Subject: A small hard cooler for open boats

We sell gear to people who fish and camp from small open boats. They want a hard ice cooler that one person can carry, and that also serves as a seat. We expect to sell 5,000 a year.

It has to stow under a boat seat, in a space 600 mm long, 400 mm deep and 400 mm high. It should hold at least 16 litres and weigh no more than 8 kg empty, loose fittings inside not counted. Filled with two parts of loose ice to one of cold food, it should still have ice after two days at 30 °C.

Some food must stay dry above the ice, with ordinary drinks cans (66 mm across, 123 mm tall) standing upright below it. People also want to keep ice and food apart, and to have something to cut on.

It will be snatched up in one hand when full of water, and the carrying gear must not take a bend. A 100 kg adult will sit on it. The lid must seal, stay open by itself, and need no more than a 70 N pull at any point to fasten. A full load of melt water must run out within three minutes without tipping the box. It should also be possible to let off a little water with no loose part to drop overboard.

Expect salt spray, strong sun and wet decks, on which it mustn't skate about. Owners should be able to change the lid seal and the lid fastenings themselves.

It should leave the works at €90 or less, with about €150,000 for all the tools. The maker is a plastics and rubber moulder with a small metal shop. They have no means of joining rubber profile into a loop.

# The design

**Two days of ice under a boat seat**

The hardest demands pull against each other: thick insulation, and a locker 400 mm deep. I start with the heat. Two thirds of the room filled with loose ice is about 7 kg, which takes 7 × 334 kJ = 2.3 MJ to melt. The mean wall area is about 0.56 m². With 40 mm of polyurethane foam and 30 K across it, the leak is 0.025 × 0.56 / 0.04 × 30 = 10.5 W. Allowing 12 W in all, with the rim and seal, the ice lasts about 54 hours. A slim 25 mm wall would leave under 19 mm of foam, more than double the leak, and lose the ice in little over a day.

So the tub's plain walls are 43 to 52 mm thick below its rim band. The ice room is 378 × 204 mm at the basket's ledge and 255 mm deep, which gives 18.7 L to the rim. That leaves room for the fittings above the 16 L asked.

Two ways of making such a wall compete. Injection-moulded liners are quick, but tub and lid would need four large tools and a joint round each pair. At 5,000 a year I can't justify that against the tool budget. Rotational moulding makes each double wall as one closed skin, from one cast aluminium mould for the tub and one for the lid. Twenty a working day is a pace that one set can keep in two shifts. The cost aim settles it: rotomoulded polyethylene, with a 3.2 mm skin, filled with rigid foam.

The process wants draft, round corners and no large bare flats. The tub has 1.5° outside, though none on its 38 mm rim band, and 2° inside. It also has a 6 mm deep arch in the back, 5 mm channels in front, and a shallow pan underneath. The lid has pans below and panels on top.

The foamed sandwich also carries the sitter. Take 1,000 N at the middle of the lid, across the 240 mm between the seal's long sides: 60 Nm. The skins are 49 mm apart, and 300 mm of width shares the load, so they see 60,000 / 49 / (300 × 3.2) = 1.3 MPa. That is little for polyethylene.

**Closing a lid on shells that shrink**

Rotomoulded shells scatter by about a millimetre, so nothing at the lid may depend on a close fit. A metal toggle would have to be adjusted to each box. A rubber T-latch simply stretches a little more or less. I use two, in EPDM, each hung on a 6.35 mm stainless pin in the lid. Its 20 mm ball rises into a cup under a forked nylon keeper on the tub. Held shut, it is stretched 5 mm, for an estimated 30 N. On the way there it needs about 9 mm and 55 N.

The seal must yield to that. I choose an EPDM lip, bent 3 mm, over a solid cord: I estimate 40 N to flatten the lip all round, or 6 Nm about the hinge. The latches give 2 × 30 N × 0.31 m, and the lid's weight brings the total to 21 Nm. The seal's stem then bears on the rim, and it carries the sitter too. As the maker can't join profile, the seal is compression moulded as an endless loop. Its fins hold it in a 7 × 10 mm groove, so the owner can pull it out.

A screwed-on metal hinge would need more inserts, screws and labour. Instead, five knuckles are moulded into the shells round a core rod, three on the tub and two on the lid. The powder also coats the rod, so each bore is a closed sleeve and no water reaches the foam there. The latch pins' holes and two vents do open into the lid's foam, and still need a seal. Two 5.5 mm stainless pins are driven in from the ends. They are tight in the tub's 5.45 mm bores and free in the lid's 6.2 mm ones. At 99.5° the lid's rear face rests on the tub. Its centre of mass is then about 60 mm behind the axis, so it stays open.

**One hand, 250 N**

Full of water the box weighs about 250 N. I double that for the snatch: 500 N. Grips at the two ends would need two hands, and a handle on the lid would put the load through the latches. A bail over the top does neither, but its grip stands 482 mm high, so it must fold. It pivots 235 mm up, above the centre of the load, and folds 135° either way.

The bail is 14.3 mm stainless tube with a 3 mm wall. If its legs are free to splay, and the hand covers 100 mm, the bending moment is 250 N × (252 − 25) mm = 57 Nm. On a section modulus of 254 mm³ that is 223 MPa. Soft tube yields at about 230, which leaves only 3% in hand, so I specify tube cold-drawn to a yield of at least 1.5 × 223 = 335 MPa. With a 1.5 mm wall even that would see 325 MPa, and the margin would be gone again.

A flat stainless strap is riveted inside each leg and turns on a nylon bush. A shoulder screw seats on a moulded-in brass insert, so tightening it can't lock the handle. A wave washer adds enough friction to keep the bail upright.

**Letting water out, keeping food dry**

With 250 mm of water, a 20 mm bore empties the room in 2 × 0.0187 / (0.6 × 0.000314 × 2.2) = 90 s, plus the last trickle. A 12 mm bore would take over four minutes. Through the wall, the bore's lowest line is 3 to 4 mm below the floor, and it falls outward. Its screw plug has four 6 mm outlets in the stem, which run at four turns while the thread still holds. Nine turns free it.

A welded wire basket hangs on a ledge over half the room, with 152 mm below it for the 123 mm cans. An HDPE board stands in grooves across the middle and lifts out for cutting.

**Making and assembling it**

Latches and feet are compression moulded. Keepers, bushes, plugs and the board are injection moulded. The bail is bent on a tube bender, the straps are blanked, and pins are cut from stock rod. Screws, rivets, tube caps, brass inserts and the pivots' washers are bought.

The tub is moulded round its inserts, drilled, and foamed through the foot holes. The lid is foamed through a port in its back. Feet and lid plug then close those holes. The keepers are screwed on, and the board and basket go in. Seal and latches go into the lid, and the hinge pins join the shells. The grip slides over the coated tube before the straps are riveted, because it couldn't pass them afterwards. The handle and the drain plug come last.

**Against the brief**

- Stowed size: met. It is 542 mm over the rivet heads, about 350 mm deep with the handle folded back, and 363 mm high.
- Capacity and cans: met, 18.7 L and 152 mm.
- Dry food, separation, cutting: met by basket and board. The ice melts to about 100 mm of water, under the basket's 152 mm; let it off if food raises it.
- Mass: met by calculation. I aim at 6.5 kg; skins of 4.2 kg, foam of 1.1 kg and the fittings add up to nearer 7. To be weighed.
- Ice for two days: to be tested; 54 hours by the sum. The wall thins to 34 mm at the latch channels and 23 mm at the hinge coves, above the ledge.
- Snatch load: to be tested. By the same sum, the bail starts to yield at 500 × 335 / 223 = 751 N. The cold-drawn tube costs more than soft, and whether it takes the bends without cracking is to be tried.
- Sitter: low stress by the sum, which needs the foam to hold to the skins. Polyurethane bonds poorly to plain polyethylene, so that and long sitting are to be tested. If the bond fails, the lid needs kiss-offs moulded between its skins.
- Fastening pull: about 55 N estimated, to be tested. The keeper has no ramp to draw the lid in, so the hand does all the stretching.
- Sealing: to be tested. Three millimetres of lip travel is modest for shells that scatter.
- Lid stays open: met. It has no stay, so a hard push on the open lid loads the hinge pins. What they and the knuckles can bear is still to be worked out.
- Draining: met by calculation with the lid open to let air in, and plug and board out, and a little can be let off with the plug in. With the board in, the far half drains through 0.8 mm gaps at its edges: to be tested. Such slits are slow near the end, so the board needs a notch in its lower edge, not in the model yet. Its groove keeps a few millilitres.
- Salt, sun and grip on wet decks: stainless steel, EPDM and rubber feet are chosen for them; to be tested. The steel is nearly all 304, which pits in salt spray, so it must become 316. The shells need UV-stabilised polyethylene, not specified yet.
- Owner's repairs: met. The seal pulls out, the latch pins push out and the keepers unscrew.
- Cost: not costed. The €90 and the €150,000 stay open until parts, labour and tools are priced. One set of rotational moulds, moulded-in hinges and bought hardware serve it.

design.py (build123d, millimetres) builds the pieces and their assembly, and ends with product, the parts list, where each made piece names the folder of its shop programs. Its other words: bodies: what moves as one, the first standing still; joins: how the copies of a body hold; joints: a tree, each at 0 in the pose drawn; after: joints that move first; holds_by: the pair that keeps a setting, or hand, or load; lifts_off: kept on by its weight, or free to be pulled out; flexible: thin and springy; stops: copies that meet at the end of a range; order: each copy with the way it comes from, and how far; show: about six seconds of the product at work; comes_out: pulls right out; along: threaded on before the wire is fixed; carries: the load of its use; yearly: how many are made in a year; spec: the ratings, loads, sizes and flows of such a product.

FILE: design.py
"""Rotomoulded 20-quart cooler. The hinge side faces -y, the latch side +y."""
from functools import cache
from math import cos, radians, sin, tan

from build123d import *


# Shells
SKIN, EDGE_R, BLEND_R, INNER_R = 3.2, 4, 2.5, 2
LENGTH, CORNER_R = 490, 42
WIDTH = 330
BASE_Z, NECK_Z, BAND_Z, RIM_Z, TOP_Z = 3, 254, 263, 301, 363
NECK_SLOPE, DRAFT, BASE_R, TOP_R = 57, 1.5, 14, 10
RAISED_L, RAISED_H, GAP = 336, 2.5, 2.5
LID_Z, LID_DRAFT = RIM_Z + GAP, 1
ARCH_FOOT, ARCH_HEAD, ARCH_SIDE, ARCH_TOP, ARCH_R, ARCH_DEPTH = 163, 136, 106, 117, 22, 6
PORT_Z, PORT_D, PORT_SEAT, PLUG_D = 339.5, 21, 36, 24.5
NOTCH_L, NOTCH_Z, NOTCH_DEPTH = 57, 345, 3.5
VENT_X, VENT_Z, VENT_D, DIMPLE_R, DIMPLE_DEPTH = 125, 337.5, 1, 9, 0.7
BODY_SEAM_Z, LID_SEAM_Z, SEAM_END, SEAM_R, SEAM_H = 275, 317, 120, 3, 0.15
WELL_L, WELL_W, WELL_R, WELL_DRAFT, FLOOR_Z = 378, 204, 25, 2, 46  # 18.7 L to the rim
LEDGE, LEDGE_Z, LEDGE_R = 11, 283, 6
SLOT_W, SLOT_DEPTH, SLOT_Z = 7, 5, FLOOR_Z - 5  # divider grooves
PAN_PITCH, PANS = 74, 5  # ribbed underside of the lid

# Hinge
KNUCKLE_R = 13.5
KNUCKLE_L, HINGE_END, KNUCKLE_PLAY = 98, 198, 1.5
HINGE_Y, HINGE_Z, COVE_R = KNUCKLE_R - WIDTH / 2, 296, KNUCKLE_R + 2
COVE_IN, COVE_OUT = (KNUCKLE_L - KNUCKLE_PLAY) / 2, (3 * KNUCKLE_L + KNUCKLE_PLAY) / 2
LID_BASE, LID_OPEN = HINGE_Z - KNUCKLE_R, 99.5
PIN_D, PIN_TIGHT, PIN_CHAMFER, PIN_KNURL = 5.5, 5.45, 0.5, 15
PIN_FREE = 6.2  # the lid's bore, still free on the pin when it is moulded 0.5 small
PIN_L = HINGE_END  # the hinge pins nearly meet in a through bore, so either drives the other out

# Gasket, 60 Shore A: about 40 N bends its lip flat, then its stem bears on the rim
GROOVE_W, GROOVE_DEPTH, GROOVE_R = 7, 10, 2.5
GASKET_STEM, GASKET_PROUD, FIN_BITE, FINS_Z = 4.4, 2.3, 0.6, (3, 6)
LIP_OUT, LIP_SQUEEZE, LIP_ROOT, LIP_TIP = 9.5, 3, 2.1, 1.2
GASKET_OUT = LEDGE + 7
GASKET_L, GASKET_W, GASKET_R = WELL_L + 2 * GASKET_OUT, WELL_W + 2 * GASKET_OUT, WELL_R + GASKET_OUT

# Latches: 60 Shore A, stretched 5 mm (30 N) with the ball in the keeper's cup and 9 mm (55 N) on its way there
LATCH_X, LATCH_Y, LATCH_Z, LATCH_LEAN = 130, 154, 322, 6
LATCH_OPEN = 121  # the heel then lies against the pocket's upper edge
EYE_R, EYE_W, EYE_HOLE, HEAD_L, HEEL, BACKSTOP_AT, BACKSTOP = 8, 18, 6.7, 24, 5, 11, 5.7
NECK_AT, NECK_W, NECK_R, LATCH_T = 33, 9, 2, 7.5
BALL_R, BALL_AT, TEE_AT, TEE_L, TEE_T = 10, 55.5, 82, 60, 12
POCKET_W, POCKET_Y, POCKET_Z, CHEEK = 21, 142, 342, 20
LATCH_PIN_D, LATCH_PIN_HOLE, LATCH_PIN_L = 6.35, 6.3, POCKET_W + 2 * CHEEK  # 1/4 inch rod
CHEEK_IN, CHEEK_OUT = LATCH_X - LATCH_PIN_L / 2, LATCH_X + LATCH_PIN_L / 2
CHANNEL_W, CHANNEL_DEPTH = 110, 5
KEEPER_Z, KEEPER_L, KEEPER_H, KEEPER_T, KEEPER_HOLE = 268, 32, 22, 3, 5.5
PEG_AT, PEG_D, PEG_DEPTH, TONGUE_W, TONGUE_L = -8, 4.8, 7, 8, 12
PEG_SLOT_L, PEG_SLOT_W = 7, 5.5  # the peg's socket is a slot in line with the screw, to take up the shell's shrinkage
PRONG_PITCH, PRONG_T, PRONG_OUT, PRONG_R, RAMP_OUT = 15.5, 4.5, 26, 1.2, 11
CUP_R, CUP_OUT, CUP_DOWN = BALL_R + 0.3, 13.5, 6

# Handle
TUBE_D, TUBE_WALL, BEND_R = 14.287, 3, 36  # 9/16 inch tube
LEG_X, BAR_Z, BAR_L, SHOULDER = 261, 469, 298, 14
PIVOT_Z, LEG_END_Z, PAD_X, HANDLE_FOLD = 235, 270, 243.5, 135.5
NYLON_T = 2  # M10 washer
WAVE_D, WAVE_T, WAVE_H = 18, 0.8, 1.6  # DIN 137 A10; pressed to 1.1 beside the coated strap, it gives about 250 N
STRAP_W, STRAP_T, STRAP_TOP, STRAP_R, STRAP_HOLE = 22, 3.42, 387, 2, 13
RIVET_D, RIVET_HOLE, RIVETS_Z = 5, 5.3, (290, 360)
GRIP_L, GRIP_D, GRIP_RIBS, RIB_GROOVE_R, RIB_DEPTH = 221, 26, 14, 2.5, 2
GRIP_BORE, GRIP_END_R = 13, 2
GROOVES = [GRIP_L * (k / GRIP_RIBS - 0.5) for k in range(1, GRIP_RIBS)]
BUSH_D, BUSH_T, BUSH_L, BUSH_BORE, BUSH_SPIGOT = 24, 3.3, 6.5, 10.3, 12.5
SHOULDER_D, SHOULDER_L = 10, 10  # ISO 7379 shoulder screw 10 x 10, M8
STRAP_X = LEG_X - TUBE_D / 2 - STRAP_T
BOSS_X, BOSS_D = STRAP_X - BUSH_T, 34  # flush with the insert; the shell shrinks 6 a side, which frees it from the mould

# Moulded-in brass: thread, diameter, length, depth of thread
PIVOT_INSERT, KEEPER_INSERT, DRAIN_SOCKET = (8, 18, 24, 17), (5, 10, 16, 12), (24, 32, 18, 18)

# Drain, feet, basket and divider
DRAIN_Z, DRAIN_BORE, DRAIN_RUN, DRAIN_PITCH, DRAIN_OPEN, DRAIN_OUT = 52, 20, 90, 2, 4 * 360, 10 * 360
KNOB_D, KNOB_H, STEM_L, STEM_CHAMFER, RELIEF_D, RELIEF_L, OUTLET_D, OUTLET_AT = 46, 12, 19, 1.5, 21, 9, 6, 5.5
SEAL_BORE, SEAL_D, SEAL_LAND, SEAL_T, SEAL_SQUEEZE = 20.5, 40, 3, 2, 0.3
FOOT_D, FOOT_HOLE, FOOT_STEM, FOOT_PITCH = 36, 16, 9, (364, 216)
SKIN_SCATTER, PLUG_BITE = 0.8, 0.2  # the barbs of feet and lid plug slope over this range of skin; their stems are oversize
BASKET_L, BASKET_H, BASKET_OUT = 186, 90, 7
BASKET_W, BASKET_R = WELL_W + 2 * BASKET_OUT, WELL_R + BASKET_OUT
RIM_WIRE, WIRE, WIRE_R, HOOK = 5, 3, 5, 16
RIBS, RUNNERS = (6, 23), (6, 28)  # count, pitch
SET_DOWN = 0.15  # how far welded wires sink into each other
DIVIDER_T = 4
RIB, RUNNER = (BASKET_W, BASKET_H), (BASKET_L, BASKET_H - WIRE + SET_DOWN)  # span, depth

OVERHANG = (BAND_Z - NECK_Z) * tan(radians(NECK_SLOPE))
SIDES = (-1, 1)


def rear_wall(z, depth=0):
    """The plane of the tub's drafted rear wall at height z, moved in by depth."""
    y = WIDTH / 2 - OVERHANG - (NECK_Z - z) * tan(radians(DRAFT))
    return Pos(0, -y, z) * Rot(90 + DRAFT, 0, 0) * Pos(0, 0, -depth)


def front_wall(z, depth=0):
    return Rot(0, 0, 180) * rear_wall(z, depth)


def on_end(side, x, y, z):
    """A place whose z axis points out of that end of the cooler."""
    return Pos(side * x, y, z) * Rot(0, side * 90, 0)


def on_pivots(x):
    return [on_end(side, x, 0, PIVOT_Z) for side in SIDES]


def both_ends(start, end):
    return [(start, end), (-end, -start)]


COVES = both_ends(COVE_IN, COVE_OUT) + both_ends(HINGE_END, LENGTH)
RELIEFS = [(-COVE_IN - KNUCKLE_PLAY, COVE_IN + KNUCKLE_PLAY), *both_ends(COVE_OUT - KNUCKLE_PLAY, LENGTH)]
POCKETS = both_ends(LATCH_X - POCKET_W / 2, LATCH_X + POCKET_W / 2) + both_ends(CHEEK_OUT, LENGTH) + [(-CHEEK_IN, CHEEK_IN)]
KEEPERS = [front_wall(KEEPER_Z, CHANNEL_DEPTH) * Pos(side * LATCH_X, 0) for side in SIDES]
KEEPER_HOLES = [keeper * Pos(0, KEEPER_H / 2) for keeper in KEEPERS]
DRAIN = Pos((LENGTH - WIDTH) / 2, 0, 0) * Rot(0, 0, 90) * rear_wall(DRAIN_Z)  # square to the end wall, so it falls outward
PORT = Pos(0, NOTCH_DEPTH - WIDTH / 2, PORT_Z) * Rot(90, 0, 0)
FEET = [Pos(0, 0, BASE_Z) * place for place in GridLocations(*FOOT_PITCH, 2, 2)]
INSERTS = {PIVOT_INSERT: on_pivots(BOSS_X), KEEPER_INSERT: KEEPER_HOLES, DRAIN_SOCKET: [DRAIN]}
DOWN, UP = (Align.CENTER, Align.CENTER, Align.MAX), (Align.CENTER, Align.CENTER, Align.MIN)
VENTS = [Pos(side * VENT_X, (VENT_Z - LID_SEAM_Z) * tan(radians(LID_DRAFT)) - WIDTH / 2, VENT_Z) * Rot(90, 0, 0) for side in SIDES]

# Drilled holes: mouth, diameter, depth
BODY_HOLES = [(foot * Rot(180, 0, 0), FOOT_HOLE, FOOT_STEM + 1) for foot in FEET]
OUTLETS = [(Rot(0, 0, turn) * on_end(1, RELIEF_D / 2, 0, -OUTLET_AT), OUTLET_D, RELIEF_D) for turn in (0, 90)]
LID_HOLES = [
    *[(on_end(side, CHEEK_OUT, LATCH_Y, LATCH_Z), LATCH_PIN_HOLE, LATCH_PIN_L + 1) for side in SIDES],
    *[(vent, VENT_D, SKIN + 1) for vent in VENTS],
    (PORT, PORT_D, 10),
]


def bottom(part):
    return part.faces().sort_by(Axis.Z)[0]


def top(part):
    return part.faces().sort_by(Axis.Z)[-1]


def grown(solid, amount):
    return offset(solid, amount, mode=Mode.PRIVATE)


def sharp_edges(part):
    beside = {}
    for face in part.faces():
        for edge in face.edges():
            beside.setdefault(edge, []).append(face)
    return ShapeList(edge for edge, faces in beside.items()
                     if len(faces) == 2 and faces[0].normal_at(edge @ 0.5).dot(faces[1].normal_at(edge @ 0.5)) < 0.995)


def blended(solid, radius=INNER_R):
    """The powder leaves no sharp corner."""
    return solid.fillet(radius, sharp_edges(solid))


def recess(sketch, depth, slope, radius):
    """A cutter that sinks from a sketch's faces, with sloping sides and a blended floor."""
    with BuildPart() as cutter:
        extrude(sketch, -depth, taper=slope)
        fillet(cutter.edges().group_by(Axis((0, 0, 0), sketch.faces()[0].normal_at()))[0], radius)
    return cutter.part


def notches(sketch, spans):
    """Cutters of one side profile between pairs of x, with blended ends."""
    with BuildPart() as cutter:
        for start, end in spans:
            extrude(sketch.moved(Pos(start, 0, 0)), end - start)
        fillet(cutter.faces().filter_by(Axis.X).edges(), BLEND_R)
    return cutter.part


def mirrored(half):
    return half + [(-x, z) for x, z in half[::-1]]


def drill(diameter, depth):
    """A drilled hole along -z, with its point."""
    r = diameter / 2
    with BuildPart() as hole:
        with BuildSketch(Plane.XZ):
            Polygon((0, 1), (0, -depth - 0.6 * r), (r, -depth), (r, 1), align=None)
        revolve(axis=Axis.Z)
    return hole.part


def drills(holes):
    return [place * drill(*sizes) for place, *sizes in holes]


def seam(z, end):
    """The bead that a joint of the mould leaves round the back, and forward to y = end."""
    inset = SEAM_R - SEAM_H
    x, y = LENGTH / 2 - inset, WIDTH / 2 - inset
    with BuildPart() as bead:
        with BuildLine(Plane.XY.offset(z)):
            FilletPolyline(*mirrored([(x, end), (x, -y)]), radius=CORNER_R - inset)
        with BuildSketch(Plane.XZ.offset(-end)), Locations((x, z)):
            Circle(SEAM_R)
        sweep()
    return bead.part


def hinge_core(diameter):
    """The rod that moulds the knuckles' bores"""
    return on_end(1, -LENGTH / 2, HINGE_Y, HINGE_Z) * Solid.make_cylinder(diameter / 2, LENGTH)


def sleeved(room, bore):
    """The skin round the core rod is a closed sleeve through each knuckle"""
    return blended(room - hinge_core(bore + 2 * SKIN), 1.5)


def tub():
    """The rim band, neck and tapered tub, with a pad for each handle pivot."""
    with BuildPart() as pad:
        with BuildSketch(Plane.YZ.offset(PAD_X - 21)), Locations((0, PIVOT_Z + 25)):
            SlotCenterToCenter(50, 76, rotation=90)
        extrude(amount=21, taper=35)
        fillet(pad.faces().sort_by(Axis.X)[-1].edges(), 6)
        with BuildSketch(Plane.YZ.offset(BOSS_X)), Locations((0, PIVOT_Z)):
            Circle(BOSS_D / 2)
        extrude(amount=PAD_X - BOSS_X, taper=-35)
    with BuildPart() as block:
        with BuildSketch(Plane.XY.offset(BAND_Z)):
            RectangleRounded(LENGTH, WIDTH, CORNER_R)
        extrude(amount=TOP_Z - BAND_Z)
        extrude(bottom(block), BAND_Z - NECK_Z, taper=NECK_SLOPE)
        extrude(bottom(block), NECK_Z - BASE_Z, taper=DRAFT)
        with BuildSketch(Plane.XZ), Locations((0, BASE_Z)):  # the floor is raised between two runners
            Trapezoid(RAISED_L, RAISED_H, 15, align=(Align.CENTER, Align.MIN))
        extrude(amount=WIDTH, both=True, mode=Mode.SUBTRACT)
        fillet(block.edges().filter_by(Axis.Y).filter_by_position(Axis.X, -RAISED_L / 2 - 1, RAISED_L / 2 + 1), 25)
        fillet(sharp_edges(block).filter_by_position(Axis.Z, 0, BASE_R), BASE_R)
        fillet(block.edges().filter_by_position(Axis.Z, NECK_Z - 1, BAND_Z + 1).filter_by(Plane.XY), 6)
        add([pad.part, pad.part.rotate(Axis.Z, 180)])
        fillet(sharp_edges(block).filter_by_position(Axis.Z, 0, RIM_Z), 3)
    return block.part


def well():
    """The ice room, with a ledge for the basket"""
    with BuildPart() as room:
        with BuildSketch(Plane.XY.offset(LEDGE_Z)):
            RectangleRounded(WELL_L, WELL_W, WELL_R)
        extrude(amount=FLOOR_Z - LEDGE_Z, taper=WELL_DRAFT)
        fillet(bottom(room).edges(), 13)
        with BuildSketch(Plane.XY.offset(LEDGE_Z)):
            RectangleRounded(WELL_L + 2 * LEDGE, WELL_W + 2 * LEDGE, WELL_R + LEDGE)
        extrude(amount=30, taper=-WELL_DRAFT)
        fillet(room.faces().filter_by(Axis.Z).sort_by(Axis.Z)[1].inner_wires()[0].edges(), LEDGE_R)
        fillet(room.faces().filter_by(Axis.Z).sort_by(Axis.Z)[1].outer_wire().edges(), 3)
    return room.part


def slot_width(z):
    return WELL_W + 2 * SLOT_DEPTH - 2 * (LEDGE_Z - z) * tan(radians(WELL_DRAFT))


def divider_groove():
    with BuildSketch(Plane.YZ) as outline:
        Polygon(*mirrored([(slot_width(SLOT_Z) / 2, SLOT_Z), (slot_width(RIM_Z) / 2, RIM_Z)]), align=None)
        fillet(outline.vertices().group_by(Axis.Y)[0], 15)
        fillet(outline.vertices().group_by(Axis.Y)[-1], 3)
    return notches(outline.sketch, [(-SLOT_W / 2, SLOT_W / 2)])


@cache
def body_surfaces():
    """The outside of the body's skin, and the room within that skin."""
    with BuildSketch(Plane.YZ) as cove, Locations((HINGE_Y + COVE_R, HINGE_Z - COVE_R)):
        RectangleRounded(70, 70, COVE_R, align=(Align.MAX, Align.MIN))
    with BuildSketch(rear_wall(0, -1)) as arch:
        with BuildLine():
            flare = (ARCH_FOOT - ARCH_HEAD) / ARCH_SIDE
            Polyline((-ARCH_HEAD, ARCH_SIDE), (-ARCH_FOOT - 30 * flare, -30), (ARCH_FOOT + 30 * flare, -30), (ARCH_HEAD, ARCH_SIDE))
            ThreePointArc((ARCH_HEAD, ARCH_SIDE), (0, ARCH_TOP), (-ARCH_HEAD, ARCH_SIDE))
        make_face()
        fillet(arch.vertices().group_by(Axis.Y)[-1], ARCH_R)
    with BuildSketch(front_wall(RIM_Z / 2, -20)) as channels, GridLocations(2 * LATCH_X, 0, 2, 1):
        Rectangle(CHANNEL_W, RIM_Z + 100)
    with BuildSketch(-Plane.XY.offset(BASE_Z + RAISED_H - 1)) as floor_pan:
        RectangleRounded(260, 160, 30)
    with BuildPart() as body:
        add(tub())
        add(recess(arch.sketch, ARCH_DEPTH + 1, 45, 5), mode=Mode.SUBTRACT)
        fillet(sharp_edges(body).filter_by_position(Axis.Z, 0, NECK_Z), 8)
        with BuildSketch(Plane.YZ) as side:  # the rim, with the knuckles as one bar
            with Locations((-WIDTH / 2, 0)):
                Rectangle(WIDTH, HINGE_Z, align=Align.MIN)
            with Locations((HINGE_Y, 0)):
                Rectangle(WIDTH, RIM_Z, align=Align.MIN)
            with Locations((HINGE_Y, HINGE_Z)):
                Circle(KNUCKLE_R)
            fillet(side.vertices().sort_by_distance((HINGE_Y + KNUCKLE_R, RIM_Z))[0], BLEND_R)
        extrude(amount=LENGTH, both=True, mode=Mode.INTERSECT)
        add([notches(cove.sketch, COVES), well(), recess(floor_pan.sketch, 5, 45, 5)], mode=Mode.SUBTRACT)
        add(recess(channels.sketch, CHANNEL_DEPTH + 20, 30, 5), mode=Mode.SUBTRACT)
        room = blended(grown(body.part, -SKIN))
        fillet(sharp_edges(body), EDGE_R)
    return blended(body.part - divider_groove()) + seam(BODY_SEAM_Z, SEAM_END), blended(room - grown(divider_groove(), SKIN))


def loose_cores(grow=0):
    """What is bolted into the body's mould and coated with skin: the inserts, and the cores of the drain and the pegs' blind sockets"""
    with BuildPart() as drain:
        Cylinder(DRAIN_BORE / 2 + grow, DRAIN_RUN, align=DOWN)
        with Locations((0, 0, -DRAIN_RUN)):
            Sphere(DRAIN_BORE / 2 + grow)
    with BuildPart() as peg:
        with BuildSketch():
            SlotOverall(PEG_SLOT_L + 2 * grow, PEG_SLOT_W + 2 * grow, rotation=90)
        extrude(amount=-PEG_DEPTH - grow)
        fillet(bottom(peg).edges(), 1 + grow)
    inserts = [place * (grown(insert_blank(size, False), grow) if grow else insert_blank(size))
               for size, places in INSERTS.items() for place in places]
    return [DRAIN * drain.part, *inserts, *[keeper * Pos(0, PEG_AT) * peg.part for keeper in KEEPERS]]


@cache
def body_room():
    return sleeved(blended(body_surfaces()[1] - loose_cores(SKIN)), PIN_TIGHT)


def make_body():
    with BuildPart() as body:
        add(body_surfaces()[0])
        add([*loose_cores(), hinge_core(PIN_TIGHT)], mode=Mode.SUBTRACT)
        add(body_room(), mode=Mode.SUBTRACT)
        add(drills(BODY_HOLES), mode=Mode.SUBTRACT)
    return body.part


def make_body_foam():
    with BuildPart() as foam:
        add(body_room())
        add(drills(BODY_HOLES), mode=Mode.SUBTRACT)
    return foam.part


@cache
def lid_surfaces():
    """The outside of the lid's skin, and the room within that skin."""
    with BuildSketch(Plane.YZ) as relief, Locations((HINGE_Y, HINGE_Z)):
        ramp = COVE_R * tan(radians(15))
        Polygon((-40, -30), (ramp + 45 / tan(radians(30)), -30), (ramp, COVE_R), (-40, COVE_R), align=None)
        fillet(relief.vertices().group_by(Axis.Y)[-1].sort_by(Axis.X)[-1], COVE_R)
        fillet(relief.vertices().group_by(Axis.Y)[0] + relief.vertices().group_by(Axis.X)[0], 3)
    with BuildSketch(Plane.YZ) as pocket, Locations((POCKET_Y, POCKET_Z)):
        RectangleRounded(70, 70, 6, align=(Align.MIN, Align.MAX))
    with BuildSketch(Plane.XZ.offset(WIDTH / 2)) as notch:
        with Locations((0, NOTCH_Z)):
            RectangleRounded(NOTCH_L, 40, 6, align=(Align.CENTER, Align.MIN))
        with Locations((0, PORT_Z + 10)):
            SlotCenterToCenter(20, PORT_SEAT, rotation=90)
        fillet(notch.vertices().filter_by_position(Axis.Y, NOTCH_Z - 1, NOTCH_Z + 1).sort_by_distance((0, NOTCH_Z))[:2], 4)
    with BuildSketch(-Plane.XY.offset(LID_Z - 1)) as pans, GridLocations(PAN_PITCH, 0, PANS, 1):
        RectangleRounded(PAN_PITCH - 12, WELL_W - 14, 16)
    with BuildSketch(Plane.XY.offset(TOP_Z + 1)) as panels, GridLocations(218, 138, 2, 2):
        RectangleRounded(200, 120, 20)
    with BuildSketch(-Plane.XY.offset(LID_Z - 1)) as groove:
        RectangleRounded(GASKET_L + GROOVE_W, GASKET_W + GROOVE_W, GASKET_R + GROOVE_W / 2)
        RectangleRounded(GASKET_L - GROOVE_W, GASKET_W - GROOVE_W, GASKET_R - GROOVE_W / 2, mode=Mode.SUBTRACT)
    seat, channel = recess(notch.sketch, NOTCH_DEPTH, 35, 1.5), recess(groove.sketch, GROOVE_DEPTH + 1, 0, GROOVE_R)
    with BuildPart() as lid:
        with BuildSketch(Plane.XY.offset(LID_BASE)):
            RectangleRounded(LENGTH, WIDTH, CORNER_R)
            offset(amount=(LID_SEAM_Z - LID_BASE) * tan(radians(LID_DRAFT)))  # full size at the seam
        extrude(amount=TOP_Z - LID_BASE, taper=LID_DRAFT)
        fillet(top(lid).edges(), TOP_R)
        fillet(bottom(lid).edges(), KNUCKLE_R - 1)
        with BuildSketch(Plane.YZ) as side:  # the underside, with the knuckles as one bar
            with Locations((-WIDTH, LID_Z)):
                Rectangle(2 * WIDTH, 100, align=Align.MIN)
            with Locations((HINGE_Y + KNUCKLE_R, LID_BASE)):
                RectangleRounded(70, 70, KNUCKLE_R, align=(Align.MAX, Align.MIN))
            fillet(side.vertices().sort_by_distance((HINGE_Y + KNUCKLE_R, LID_Z))[0], BLEND_R)
        extrude(amount=LENGTH, both=True, mode=Mode.INTERSECT)
        add(notches(relief.sketch, RELIEFS), mode=Mode.SUBTRACT)
        add(notches(pocket.sketch, POCKETS), mode=Mode.SUBTRACT)
        add([recess(pans.sketch, 6, 45, 5), recess(panels.sketch, 3.5, 45, 4)], mode=Mode.SUBTRACT)
        room = blended(grown(lid.part, -SKIN))
        add(seat, mode=Mode.SUBTRACT)
        fillet(sharp_edges(lid).filter_by(lambda edge: edge.center().Y < 0).filter_by_position(Axis.Z, PORT_Z - PORT_SEAT / 2, TOP_Z - 1), 2)
        fillet(sharp_edges(lid), EDGE_R)
    return blended(lid.part - channel) + seam(LID_SEAM_Z, -SEAM_END), sleeved(blended(room - [grown(channel, SKIN), grown(seat, SKIN)]), PIN_FREE)


def dimples():
    """The shallow marks in which the foam's vents are drilled."""
    return [vent * Pos(0, 0, DIMPLE_R - DIMPLE_DEPTH) * Solid.make_sphere(DIMPLE_R) for vent in VENTS]

def make_lid():
    outside, room = lid_surfaces()
    with BuildPart() as lid:
        add(outside)
        add([*dimples(), hinge_core(PIN_FREE), room], mode=Mode.SUBTRACT)
        add(drills(LID_HOLES), mode=Mode.SUBTRACT)
    return lid.part

def make_lid_foam():
    with BuildPart() as foam:
        add(lid_surfaces()[1])
        add(drills(LID_HOLES), mode=Mode.SUBTRACT)
    return foam.part


def insert_blank(size, grooved=True):
    """Knurled against turning, with a groove against pulling out; the knurl is drawn plain"""
    _, diameter, length, _ = size
    with BuildPart() as blank:
        Cylinder(diameter / 2, length, align=DOWN)
        fillet(bottom(blank).edges(), 3)
        if grooved:
            with BuildSketch(Plane.XZ), Locations((diameter / 2, -length / 2)):
                Rectangle(2, 2)
            revolve(axis=Axis.Z, mode=Mode.SUBTRACT)
    return blank.part


def make_insert(size):
    with BuildPart() as insert:
        add(insert_blank(size))
        Cylinder(size[0] / 2, size[3], align=DOWN, mode=Mode.SUBTRACT)
    return insert.part


def make_pin(diameter, length):
    """Its outer end is knurled, and bites into the shell; the knurl is drawn plain"""
    with BuildPart() as pin:
        Cylinder(diameter / 2, length, align=DOWN)
        chamfer(pin.edges().filter_by(GeomType.CIRCLE), PIN_CHAMFER)
    return pin.part


def make_hinge_pin():
    return make_pin(PIN_D, PIN_L)


def make_latch_pin():
    """It runs right through both cheeks, and is pushed out from the lid's finger recess to change the latch."""
    return make_pin(LATCH_PIN_D, LATCH_PIN_L)


def barb(hole, height):
    """From a soft stem's root to its barb's crest, (radius, depth): the sloping back draws a thin or a thick skin tight."""
    r = hole / 2 + PLUG_BITE
    return [(r, 0), (r, SKIN - SKIN_SCATTER), (r + height, SKIN + SKIN_SCATTER), (r + height, SKIN + SKIN_SCATTER + 0.5)]


def make_lid_plug():
    """A cup that caps the foam port; its bead snaps behind the skin."""
    r, head, floor, wall = PORT_D / 2, PLUG_D / 2, -6, 1.5
    with BuildPart() as plug:
        with BuildSketch(Plane.XZ) as section:
            Polygon((0, floor - wall), (r - 0.6, floor - wall), *[(x, -z) for x, z in barb(PORT_D, 0.3)[::-1]], (head, 0), (head, 2),
                    (r - 1.2, 2), (r - wall, floor), (0, floor), align=None)
            fillet(section.vertices().group_by(Axis.Y)[-1], 1.2)
            fillet(section.vertices().sort_by_distance((r - wall, floor))[0], 1.5)
        revolve(axis=Axis.Z)
    return plug.part


def make_gasket():
    """An endless lip seal whose finned stem is pushed into the lid's groove; z = 0 is the lid's underside. It is drawn unsqueezed"""
    half, tip, drop = GASKET_STEM / 2, GROOVE_W / 2 + FIN_BITE, GAP + LIP_SQUEEZE
    fins = [point for z in FINS_Z for point in ((half, z + 0.5), (tip, z), (tip, z + 0.4), (half, z + 2.4))]
    with BuildSketch() as plan:
        RectangleRounded(GASKET_L, GASKET_W, GASKET_R)
    with BuildPart() as gasket:
        with BuildSketch(Plane.YZ), Locations((GASKET_W / 2, 0)):
            Polygon(*mirrored([(half, -GASKET_PROUD), *fins, (half / 2, GROOVE_DEPTH)]), align=None)
            Polygon((half, -GASKET_PROUD), (LIP_OUT - 0.5, -drop), (LIP_OUT, LIP_TIP - drop), (half, LIP_ROOT - GASKET_PROUD), align=None)
        sweep(path=plan.wire())
    return gasket.part


def make_latch():
    """The eye is at the origin, and the strap hangs along -z. It is drawn unstretched, so its ball overlaps the keeper"""
    width, depth = EYE_W - 1, 2 * EYE_R - 1
    with BuildPart() as latch:
        with BuildSketch():  # a stout head, so that the neck alone stretches
            RectangleRounded(width, depth, 2)
        swell = HEEL * BACKSTOP_AT / HEAD_L
        with BuildSketch(Plane.XY.offset(-BACKSTOP_AT)), Locations((0, (swell - BACKSTOP) / 2)):  # its back meets the pocket, so it can't swing under the lid
            RectangleRounded(width, depth + swell + BACKSTOP, 2)
        with BuildSketch(Plane.XY.offset(-HEAD_L)), Locations((0, HEEL / 2)):
            RectangleRounded(width, depth + HEEL, 2)
        with BuildSketch(Plane.XY.offset(-NECK_AT)) as neck:
            RectangleRounded(NECK_W, LATCH_T, 1.5)
        loft(ruled=True)
        extrude(neck.sketch, NECK_AT - BALL_AT)
        with Locations((0, 0, -BALL_AT)):
            Sphere(BALL_R)
        fillet(sharp_edges(latch).filter_by_position(Axis.Z, -BALL_AT, -NECK_AT - 1), NECK_R)
        Cylinder(EYE_R, EYE_W, rotation=(0, 90, 0))
        with BuildSketch(Plane.XY.offset(-BALL_AT)):  # a shank wider than the fork and flush with the T, so that neither hooks on the keeper
            RectangleRounded(width, TEE_T, 2)
        extrude(amount=BALL_AT - TEE_AT)
        with BuildPart() as tee:
            with BuildSketch(Plane.XZ):
                SlotArc(Edge.make_three_point_arc((-TEE_L / 2, 5 - TEE_AT), (0, -TEE_AT), (TEE_L / 2, 5 - TEE_AT)), TEE_T)
            extrude(amount=TEE_T / 2, both=True)
            fillet(tee.faces().filter_by(Axis.Y).edges(), 4)
        Cylinder(EYE_HOLE / 2, EYE_W, rotation=(0, 90, 0), mode=Mode.SUBTRACT)
    return latch.part


def make_keeper():
    """A fork for the latch's neck, with a cup for its ball; its back lies on z = 0. One screw holds it, and a peg keeps it from turning."""
    with BuildPart() as keeper:
        with BuildSketch(), GridLocations(PRONG_PITCH, 0, 2, 1):
            Rectangle(PRONG_T, 3 * KEEPER_H)
        extrude(amount=PRONG_OUT + 5, taper=0.5)
        with BuildSketch(Plane.ZY) as prong:  # a falling latch slides off the steep ramp
            Polygon((0, 0), (PRONG_OUT + 2, 0), (RAMP_OUT, KEEPER_H - 2), (0, KEEPER_H - 1), align=None)
            fillet(prong.vertices().group_by(Axis.X)[-1], 2)
            fillet(prong.vertices().sort_by_distance((RAMP_OUT, KEEPER_H))[0], 6)
        extrude(amount=KEEPER_L, both=True, mode=Mode.INTERSECT)
        fillet(sharp_edges(keeper).filter_by_position(Axis.Z, 1, PRONG_OUT), PRONG_R)
        with Locations((0, -CUP_DOWN, CUP_OUT)):
            Sphere(CUP_R, mode=Mode.SUBTRACT)
        fillet(sharp_edges(keeper).filter_by_position(Axis.Z, 1, PRONG_OUT), 1)
        with BuildSketch():
            RectangleRounded(KEEPER_L, KEEPER_H, 5, align=(Align.CENTER, Align.MIN))
            SlotOverall(2 * TONGUE_L, TONGUE_W, rotation=90)
        extrude(amount=KEEPER_T)
        with Locations((0, PEG_AT)):
            Cylinder(PEG_D / 2, KEEPER_T, align=DOWN)
        with Locations((0, KEEPER_H / 2)):
            Hole(KEEPER_HOLE / 2)
    return keeper.part


def bail_corners():
    """The corners of the tube's centre line, from the pivot axis."""
    bar = BAR_Z - PIVOT_Z
    return mirrored([(LEG_X, LEG_END_Z - PIVOT_Z), (LEG_X, bar - (LEG_X - BAR_L / 2) * tan(radians(SHOULDER))), (BAR_L / 2, bar)])


def make_bail():
    with BuildPart() as bail:
        with BuildLine(Plane.XZ):
            FilletPolyline(*bail_corners(), radius=BEND_R)
        with BuildSketch(Plane.XY.offset(LEG_END_Z - PIVOT_Z)), Locations((LEG_X, 0)):
            Circle(TUBE_D / 2)
            Circle(TUBE_D / 2 - TUBE_WALL, mode=Mode.SUBTRACT)
        sweep()
        with Locations(*[(0, 0, z - PIVOT_Z) for z in RIVETS_Z]):
            Cylinder(RIVET_HOLE / 2, 2 * (LEG_X + TUBE_D), rotation=(0, 90, 0), mode=Mode.SUBTRACT)
    return bail.part


def make_strap():
    """Riveted inside the bail's leg once the grip is on; the pivot hole is at the origin."""
    with BuildPart() as strap:
        with BuildSketch() as outline:
            Rectangle(STRAP_TOP - PIVOT_Z, STRAP_W, align=(Align.MIN, Align.CENTER))
            fillet(outline.vertices().group_by(Axis.X)[-1], STRAP_R)
            Circle(STRAP_W / 2)
            Circle(STRAP_HOLE / 2, mode=Mode.SUBTRACT)
            with Locations(*[(z - PIVOT_Z, 0) for z in RIVETS_Z]):
                Circle(RIVET_HOLE / 2, mode=Mode.SUBTRACT)
        extrude(amount=STRAP_T)
    return strap.part


def make_rivet():
    grip = TUBE_D + STRAP_T
    with BuildPart() as rivet:
        with BuildSketch(Plane.XZ):
            with BuildLine():
                head = RadiusArc((0, 3), (4.4, 0), 4.7)
                Polyline(head @ 1, (RIVET_D / 2, 0), (RIVET_D / 2, -grip), (4.4, -grip))
                tail = RadiusArc((4.4, -grip), (0, -grip - 3), 4.7)
                Line(tail @ 1, head @ 0)
            make_face()
        revolve(axis=Axis.Z)
    return rivet.part


def make_tube_cap():
    """Its gripping fins are drawn as a plain shank"""
    with BuildPart() as cap:
        Cylinder(TUBE_D / 2, 2.5, align=DOWN)
        fillet(bottom(cap).edges(), 1.5)
        Cylinder(TUBE_D / 2 - TUBE_WALL + 0.04, 10, align=UP)
    return cap.part


def make_grip():
    with BuildPart() as grip:
        Cylinder(GRIP_D / 2, GRIP_L)
        fillet(grip.edges().filter_by(GeomType.CIRCLE), GRIP_END_R)
        with Locations(*[(0, 0, z) for z in GROOVES]):
            Torus(GRIP_D / 2 - RIB_DEPTH + RIB_GROOVE_R, RIB_GROOVE_R, mode=Mode.SUBTRACT)
        Hole(GRIP_BORE / 2)
    return grip.part


def make_pivot_bush():
    with BuildPart() as bush:
        Cylinder(BUSH_D / 2, BUSH_T, align=UP)
        Cylinder(BUSH_SPIGOT / 2, BUSH_L, align=UP)
        Hole(BUSH_BORE / 2)
    return bush.part


def make_shoulder_screw():
    with BuildPart() as screw:
        Cylinder(PIVOT_INSERT[0] / 2, 13, align=DOWN)
        Cylinder(SHOULDER_D / 2, SHOULDER_L, align=UP)
        with Locations((0, 0, SHOULDER_L)):
            Cylinder(8, 7, align=UP)
        chamfer(top(screw).edges(), 0.6)
        with BuildSketch(top(screw)):
            RegularPolygon(5 / 2, 6, major_radius=False)
        extrude(amount=-4, mode=Mode.SUBTRACT)
    return screw.part


def make_washer(bore, outside, thickness):
    with BuildPart() as washer:
        Cylinder(outside / 2, thickness, align=UP)
        Hole(bore / 2)
    return washer.part


def make_wave_washer():
    """Bowed, and drawn at its free height, so its crown overlaps the screw's head"""
    with BuildPart() as washer:
        with BuildSketch(Plane.XZ):
            SlotArc(Edge.make_three_point_arc((-WAVE_D / 2, WAVE_T / 2), (0, WAVE_H - WAVE_T / 2), (WAVE_D / 2, WAVE_T / 2)), WAVE_T)
        extrude(amount=WAVE_D, both=True)
        add(make_washer(10.5, WAVE_D, 2 * WAVE_H), mode=Mode.INTERSECT)
    return washer.part


def make_drain_washer():
    return make_washer(SEAL_BORE, SEAL_D, SEAL_T)


def make_keeper_screw():
    with BuildPart() as screw:
        Cylinder(9.5 / 2, 2.75, align=UP)
        fillet(top(screw).edges(), 2.3)
        with BuildSketch(top(screw)):
            RegularPolygon(3 / 2, 6, major_radius=False)
        extrude(amount=-2, mode=Mode.SUBTRACT)
        Cylinder(5 / 2, 12, align=DOWN)
    return screw.part


def make_drain_plug(threaded=True):
    """A fluted knob on a hollow M24 x 2 stem, whose four outlets run when it is four turns loose. The sealing face is at z = 0."""
    r, land = DRAIN_SOCKET[0] / 2, SEAL_D / 2 - SEAL_LAND
    with BuildPart() as plug:
        with BuildSketch():
            Circle(KNOB_D / 2)
            with PolarLocations(KNOB_D / 2 + 2, 8, 22.5):
                Circle(4, mode=Mode.SUBTRACT)
        extrude(amount=KNOB_H, taper=1)
        with Locations((0, 0, 3)):
            Cone(KNOB_D / 2 - 4, KNOB_D / 2 - 3.7, KNOB_H, align=UP, mode=Mode.SUBTRACT)
        with BuildSketch(Plane.XZ):
            stem = [(r - STEM_CHAMFER, -STEM_L), (r, STEM_CHAMFER - STEM_L), (r, -RELIEF_L), (RELIEF_D / 2, -RELIEF_L), (RELIEF_D / 2, 0)]
            Polygon((8, 0), (8.3, -STEM_L), *(stem if threaded else [(r + 0.2, -STEM_L), (r + 0.4, 0)]), align=None)
        revolve(axis=Axis.Z)
        with BuildSketch(Plane.XZ):  # hollow over the brass, so that the land presses the washer on the skin outside it
            Polygon((r + 1, 0), (land, 0), (land - 0.5, 0.6), (r + 1.5, 0.6), align=None)
        revolve(axis=Axis.Z, mode=Mode.SUBTRACT)
        if threaded:
            add(drills(OUTLETS), mode=Mode.SUBTRACT)
    return plug.part


def make_foot():
    """A pad whose hollow, barbed stem plugs a foaming hole."""
    r = FOOT_HOLE / 2
    with BuildPart() as foot:
        with BuildSketch(Plane.XZ):
            Polygon((0, -BASE_Z), (FOOT_D / 2 - 1, -BASE_Z), (FOOT_D / 2, 0), *barb(FOOT_HOLE, 0.8),
                    (r - 1, FOOT_STEM), (r - 2.5, FOOT_STEM), (r - 3, 0), (0, 0), align=None)
        revolve(axis=Axis.Z)
    return foot.part


def make_basket_rim():
    """Its ends are butt welded; it is drawn endless"""
    with BuildSketch() as plan:
        RectangleRounded(BASKET_L, BASKET_W, BASKET_R)
    with BuildPart() as rim:
        with BuildSketch(Plane.YZ), Locations((-BASKET_W / 2, 0)):
            Circle(RIM_WIRE / 2)
        sweep(path=plan.wire())
    return rim.part


def hanger(span, depth):
    """The corners of a basket wire that hooks over the rim on both sides."""
    return mirrored([(span / 2 + 2, 0), (span / 2 - HOOK, 0), (span / 2 - HOOK, -depth)])


def make_hanger(span, depth):
    with BuildPart() as wire:
        with BuildLine(Plane.XZ):
            FilletPolyline(*hanger(span, depth), radius=WIRE_R)
        with BuildSketch(Plane.YZ.offset(hanger(span, depth)[0][0])):
            Circle(WIRE / 2)
        sweep()
    return wire.part


def make_basket_rib():
    return make_hanger(*RIB)


def make_basket_runner():
    return make_hanger(*RUNNER)


def make_divider():
    """A board that stands in the groove; its lower edge is at x = 0."""
    height, foot, head = LEDGE_Z - SLOT_Z, slot_width(SLOT_Z) / 2 - 0.8, slot_width(LEDGE_Z) / 2 - 0.8
    with BuildPart() as divider:
        with BuildSketch() as outline:
            Polygon((0, -foot), (height, -head), (height, head), (0, foot), align=None)
            fillet(outline.vertices(), 15)
        extrude(amount=DIVIDER_T, taper=1)
        with BuildSketch(Plane.XY.offset(DIVIDER_T)), Locations((height - 28, 0)):
            SlotOverall(90, 24, rotation=90)
        extrude(amount=-DIVIDER_T, taper=1, mode=Mode.SUBTRACT)
    return divider.part


if __name__ == "__main__":
    hinge_pin, latch_pin, latch, keeper, foot = make_hinge_pin(), make_latch_pin(), make_latch(), make_keeper(), make_foot()
    strap, bush, shoulder_screw, keeper_screw = make_strap(), make_pivot_bush(), make_shoulder_screw(), make_keeper_screw()
    pivot_insert, keeper_insert, tube_cap = make_insert(PIVOT_INSERT), make_insert(KEEPER_INSERT), make_tube_cap()
    nylon_washer, wave_washer = make_washer(10.5, 20, NYLON_T), make_wave_washer()
    rib, runner, rivet = make_basket_rib(), make_basket_runner(), make_rivet()
    basket = Pos((WELL_L - BASKET_L) / 2 + BASKET_OUT, 0, LEDGE_Z + RIM_WIRE / 2)
    on_rim = basket * Pos(0, 0, (RIM_WIRE + WIRE) / 2 - SET_DOWN)
    assembly = Compound(children=[
        Location() * make_body(),  # Body-1
        Location() * make_body_foam(),  # Body foam-1
        Location() * make_lid(),  # Lid-1
        Location() * make_lid_foam(),  # Lid foam-1
        PORT * make_lid_plug(),  # Lid plug-1
        Pos(0, 0, LID_Z) * make_gasket(),  # Gasket-1
        *[on_end(side, HINGE_END + 1, HINGE_Y, HINGE_Z) * hinge_pin for side in SIDES],  # Hinge pin
        *[Pos(side * LATCH_X, LATCH_Y, LATCH_Z) * Rot(LATCH_LEAN, 0, 0) * latch for side in SIDES],  # Latch
        *[on_end(side, CHEEK_OUT, LATCH_Y, LATCH_Z) * latch_pin for side in SIDES],  # Latch pin
        *[place * keeper for place in KEEPERS[::-1]],  # Keeper
        *[place * keeper_insert for place in KEEPER_HOLES[::-1]],  # Keeper insert
        *[place * Pos(0, 0, KEEPER_T) * keeper_screw for place in KEEPER_HOLES[::-1]],  # Keeper screw
        Pos(0, 0, PIVOT_Z) * make_bail(),  # Bail-1
        *[on_end(side, STRAP_X, 0, PIVOT_Z) * Rot(0, 0, 90 + side * 90) * strap for side in SIDES],  # Strap
        *[on_end(side, LEG_X + TUBE_D / 2, 0, z) * rivet for z in RIVETS_Z for side in SIDES],  # Rivet
        *[Pos(side * LEG_X, 0, LEG_END_Z) * tube_cap for side in SIDES],  # Tube cap
        on_end(1, 0, 0, BAR_Z) * make_grip(),  # Grip-1
        *[place * pivot_insert for place in INSERTS[PIVOT_INSERT]],  # Pivot insert
        *[place * bush for place in INSERTS[PIVOT_INSERT]],  # Pivot bush
        *[place * nylon_washer for place in on_pivots(STRAP_X + STRAP_T)],  # Nylon washer
        *[place * wave_washer for place in on_pivots(STRAP_X + STRAP_T + NYLON_T)],  # Wave washer
        *[place * shoulder_screw for place in INSERTS[PIVOT_INSERT]],  # Shoulder screw
        DRAIN * make_insert(DRAIN_SOCKET),  # Drain socket-1
        DRAIN * make_drain_washer(),  # Drain washer-1
        DRAIN * Pos(0, 0, SEAL_T - SEAL_SQUEEZE) * make_drain_plug(),  # Drain plug-1
        *[place * foot for place in FEET],  # Foot
        basket * make_basket_rim(),  # Basket rim-1
        *[on_rim * place * Rot(0, 0, 90) * rib for place in GridLocations(RIBS[1], 0, RIBS[0], 1)],  # Basket rib
        *[on_rim * place * runner for place in GridLocations(0, RUNNERS[1], 1, RUNNERS[0])],  # Basket runner
        Pos(DIVIDER_T / 2, 0, SLOT_Z + 0.2) * Rot(0, -90, 0) * make_divider(),  # Divider-1
    ])


def copies(name, count=2):
    return [f"{name}-{k}" for k in range(1, count + 1)]


def made(name, material, finish):
    return {name: {"folder": name.lower().replace(" ", "_"), "material": material, "finish": finish}}


def brass(name, size, pitch, grams):
    thread = {"male": False, "d": size[0], "pitch": pitch, "from": [0, 0, 0], "to": [0, 0, -size[3]]}
    return {"bought": name, "material": "brass", "finish": "brass", "grams": grams, "threads": [thread]}


def at_both_ends(name, travel, each=1):
    return [{"put": [copy], "from": [side, 0, 0], "travel": travel} for copy, side in zip(copies(name, 2 * each), SIDES * each)]


SHELL, STAINLESS = "#d6d4d1 plastic", "stainless steel 304"
BASKET_WIRES = copies("Basket rib", RIBS[0]) + copies("Basket runner", RUNNERS[0])
BRASS = [*copies("Pivot insert"), *copies("Keeper insert"), "Drain socket-1"]
OUT_OF_WALL = [0, cos(radians(DRAFT)), -sin(radians(DRAFT))]
OUT_OF_END = [cos(radians(DRAFT)), 0, -sin(radians(DRAFT))]
OUTLET = DRAIN * Pos(0, 1 - RELIEF_D / 2, DRAIN_PITCH * DRAIN_OPEN / 360 + SEAL_T - OUTLET_AT + 1)  # in the loosened plug's lowest outlet
LATCHES = ("left latch", "right latch")
UNLATCHED = {"handle": HANDLE_FOLD, **dict.fromkeys(LATCHES, 45)}

product = {
    "name": "Rotomoulded cooler, 20 quarts",
    "yearly": 5000,

    "pieces": {
        **made("Body", "HDPE", SHELL), **made("Lid", "HDPE", SHELL),
        **made("Body foam", "foam", "#e6dca8 foam"), **made("Lid foam", "foam", "#e6dca8 foam"),  # rigid polyurethane of 42 kg/m3
        **made("Lid plug", "TPE", "black plastic"), **made("Gasket", "rubber EPDM", "black rubber"),  # the gasket is moulded, not extruded and spliced
        **made("Hinge pin", STAINLESS, "stainless steel"), **made("Latch pin", STAINLESS, "stainless steel"),
        **made("Latch", "rubber EPDM", "black rubber"), **made("Keeper", "PA6-GF30", "black plastic"),
        **made("Bail", STAINLESS, "black paint"), **made("Strap", STAINLESS, "black paint"),  # the bail's tube is cold-drawn, to yield at 335 MPa or more
        **made("Grip", "foam", "black foam"), **made("Pivot bush", "PA6", "black plastic"),  # the grip is NBR foam
        **made("Drain washer", "silicone", "white rubber"), **made("Foot", "rubber EPDM", "black rubber"),
        "Drain plug": {"folder": "drain_plug", "material": "PP", "finish": "black plastic", "threads": [
            {"male": True, "d": DRAIN_SOCKET[0], "pitch": DRAIN_PITCH, "from": [0, 0, -RELIEF_L], "to": [0, 0, -STEM_L]}]},
        **made("Basket rim", STAINLESS, "stainless steel"), **made("Basket rib", STAINLESS, "stainless steel"),
        **made("Basket runner", STAINLESS, "stainless steel"), **made("Divider", "HDPE", "white plastic"),
        "Pivot insert": brass("moulded-in knurled insert M8, blind", PIVOT_INSERT, 1.25, 42),
        "Keeper insert": brass("moulded-in knurled insert M5, blind", KEEPER_INSERT, 0.8, 7),
        "Drain socket": brass("moulded-in knurled socket M24 x 2", DRAIN_SOCKET, DRAIN_PITCH, 65),
        "Shoulder screw": {"bought": "shoulder screw ISO 7379 10 x 10, M8, stainless, with locking patch", "material": STAINLESS, "finish": "stainless steel", "grams": 22,
                           "threads": [{"male": True, "d": 8, "pitch": 1.25, "from": [0, 0, 0], "to": [0, 0, -13]}]},
        "Tube cap": {"bought": "ribbed end plug for 9/16 inch heavy-wall tube, 8 mm bore", "material": "LDPE", "finish": "black plastic", "grams": 1},
        "Keeper screw": {"bought": "ISO7380 M5x12", "finish": "stainless steel"},  # A2, with a locking patch
        "Nylon washer": {"bought": "NYLON M10"},
        "Wave washer": {"bought": "wave spring washer DIN 137 A10, 10.5 x 18 x 0.8, stainless", "material": "stainless spring steel 301",
                        "finish": "stainless steel", "grams": 1, "flexible": True},
        "Rivet": {"bought": f"RIVET {RIVET_D}x{TUBE_D + STRAP_T:.1f}", "finish": "stainless steel"},  # semi-tubular stainless, drawn solid
    },

    "bodies": {
        "body": [],
        "lid": ["Lid-1", "Lid foam-1", "Lid plug-1", "Gasket-1", *copies("Latch pin")],
        "left latch": ["Latch-1"], "right latch": ["Latch-2"],
        "handle": ["Bail-1", "Grip-1", *copies("Strap"), *copies("Rivet", 4), *copies("Tube cap")],
        "drain plug": ["Drain plug-1", "Drain washer-1"],
        "divider": ["Divider-1"],
    },
    "joins": [
        *[["Body-1", insert, "overmould"] for insert in BRASS],  # bolted into the roto mould, and coated by the skin
        ["Body foam-1", "Body-1", "overmould"], ["Lid foam-1", "Lid-1", "overmould"],
        *[[foot, "Body-1", "snap"] for foot in copies("Foot", 4)],
        *[[pin, "Body-1", "press"] for pin in copies("Hinge pin")],
        *[[pin, "Lid-1", "press"] for pin in copies("Latch pin")],
        ["Lid plug-1", "Lid-1", "snap"], ["Gasket-1", "Lid-1", "press"], ["Grip-1", "Bail-1", "press"],
        *[[cap, "Bail-1", "press"] for cap in copies("Tube cap")],
        ["Drain washer-1", "Drain plug-1", "press"],
        *[[wire, "Basket rim-1", "weld"] for wire in BASKET_WIRES],  # resistance welds
        *[[runner, rib, "weld"] for runner in BASKET_WIRES[RIBS[0]:] for rib in BASKET_WIRES[:RIBS[0]]],
        ["Basket rim-1", "Body-1", "rests"],
    ],
    "joints": [
        {"name": "handle", "type": "hinge", "on": "body", "moves": "handle", "at": [0, 0, PIVOT_Z], "axis": [1, 0, 0],
         "range": [-HANDLE_FOLD, HANDLE_FOLD], "holds_by": ["Nylon washer-1", "Strap-1"]},  # both straps rub on washer and bush
        {"name": "lid", "type": "hinge", "on": "body", "moves": "lid", "at": [0, HINGE_Y, HINGE_Z], "axis": [1, 0, 0],
         "range": [0, LID_OPEN], "after": UNLATCHED, "holds_by": "hand"},
        *[{"name": name, "type": "hinge", "on": "lid", "moves": name, "at": [side * LATCH_X, LATCH_Y, LATCH_Z], "axis": [1, 0, 0],
           "range": [0, LATCH_OPEN], "holds_by": "hand"}  # shut, the keeper's lip holds it; it is stretched over that lip, then swings free
          for side, name in zip(SIDES, LATCHES)],
        {"name": "drain", "type": "screw", "on": "body", "moves": "drain plug", "at": list(DRAIN.position), "axis": OUT_OF_END,
         "pitch": DRAIN_PITCH, "range": [0, DRAIN_OUT], "comes_out": True, "holds_by": ["Drain washer-1", "Body-1"]},
        {"name": "divider", "type": "slide", "on": "body", "moves": "divider", "at": [0, 0, LEDGE_Z], "axis": [0, 0, 1],
         "range": [0, 260], "comes_out": True, "lifts_off": True, "after": {**UNLATCHED, "lid": LID_OPEN}},
    ],
    "stops": [{"joint": "lid", "at": LID_OPEN, "between": ["Lid-1", "Body-1"]},
              *[{"joint": name, "at": LATCH_OPEN, "between": [copy, "Lid-1"]} for name, copy in zip(LATCHES, copies("Latch"))],
              {"joint": "divider", "at": 0, "between": ["Divider-1", "Body-1"]}],
    "order": [
        {"put": BRASS},
        {"put": ["Body-1"], "from": [0, 0, 1], "travel": 320},  # moulded round the brass
        {"put": ["Body foam-1"], "from": [0, 0, -1], "travel": 320},  # shot in as a liquid through the foot holes
        {"put": copies("Foot", 4), "from": [0, 0, -1], "travel": 15},
        {"put": copies("Keeper"), "from": OUT_OF_WALL, "travel": 30},
        {"put": copies("Keeper screw"), "from": OUT_OF_WALL, "travel": 40},
        {"put": ["Divider-1"], "from": [0, 0, 1], "travel": 270},
        {"group": "basket", "steps": [
            {"put": ["Basket rim-1"]},
            {"put": BASKET_WIRES[:RIBS[0]], "from": [0, 0, 1], "travel": 100},
            {"put": BASKET_WIRES[RIBS[0]:], "from": [0, 0, 1], "travel": 100}]},
        {"put": ["@basket"], "from": [0, 0, 1], "travel": 130},
        {"group": "lid", "steps": [
            {"put": ["Lid-1"]},
            {"put": ["Lid foam-1"], "from": [0, -1, 0], "travel": 340},  # shot in as a liquid through the port
            {"put": ["Lid plug-1"], "from": [0, -1, 0], "travel": 15},
            {"put": ["Gasket-1"], "from": [0, 0, -1], "travel": 30},
            {"put": copies("Latch"), "from": [0, 1, 0], "travel": 30},
            *at_both_ends("Latch pin", 150)]},
        {"put": ["@lid"], "from": [0, 0, 1], "travel": 100},
        *at_both_ends("Hinge pin", 240),
        {"group": "handle", "steps": [
            {"put": ["Bail-1"]},
            {"put": ["Grip-1"], "along": "Bail-1"},  # blown over the bare, coated tube with air and soap
            *[{"put": [strap], "from": [0, 0, -1], "travel": 130} for strap in copies("Strap")],
            *at_both_ends("Rivet", 30, 2),
            {"put": copies("Tube cap"), "from": [0, 0, -1], "travel": 15},
            *[{"put": [bush], "from": [-side, 0, 0], "travel": 15} for bush, side in zip(copies("Pivot bush"), SIDES)]]},
        {"put": ["@handle"], "from": [0, 0, 1], "travel": 160},
        *at_both_ends("Nylon washer", 30), *at_both_ends("Wave washer", 30), *at_both_ends("Shoulder screw", 40),
        {"group": "drain plug", "steps": [{"put": ["Drain plug-1"]}, {"put": ["Drain washer-1"], "from": [-v for v in OUT_OF_END], "travel": 25}]},
        {"put": ["@drain plug"], "from": OUT_OF_END, "travel": 30},
    ],
    "show": [
        {"move": {"handle": HANDLE_FOLD}, "seconds": 1},
        {"move": dict.fromkeys(LATCHES, 45), "seconds": 0.7},
        {"move": {"lid": LID_OPEN}, "seconds": 1.4},
        {"move": {"divider": 150}, "seconds": 0.9},
        {"move": {"divider": 0, "drain": DRAIN_OPEN}, "seconds": 1},
        {"move": {"lid": 0, "drain": 0}, "seconds": 1.2},
        {"move": dict.fromkeys(LATCHES, 0), "seconds": 0.5},
        {"move": {"handle": 0}, "seconds": 0.8},
    ],
    "carries": [{"on": ["Body-1"], "newtons": 190}],  # full of water
    "spec": {
        "size": [536, 338, None], "grams": 6500,  # without basket and divider
        "loads": [{"on": "Grip-1", "newtons": 500, "way": [0, 0, 1], "at": [0, 0, BAR_Z]},
                  {"on": "Lid-1", "newtons": 1000, "way": [0, 0, -1], "at": [0, 0, TOP_Z]}],  # a sitter, borne by skins and foam together
        "flows": [{"of": "water", "bar": 0.03, "in": [WELL_L / 2, 0, DRAIN_Z], "out": list(OUTLET.position),
                   "open": {"drain": DRAIN_OPEN}, "shut": {"drain": 0}, "bore": OUTLET_D - 1}],
    },
}
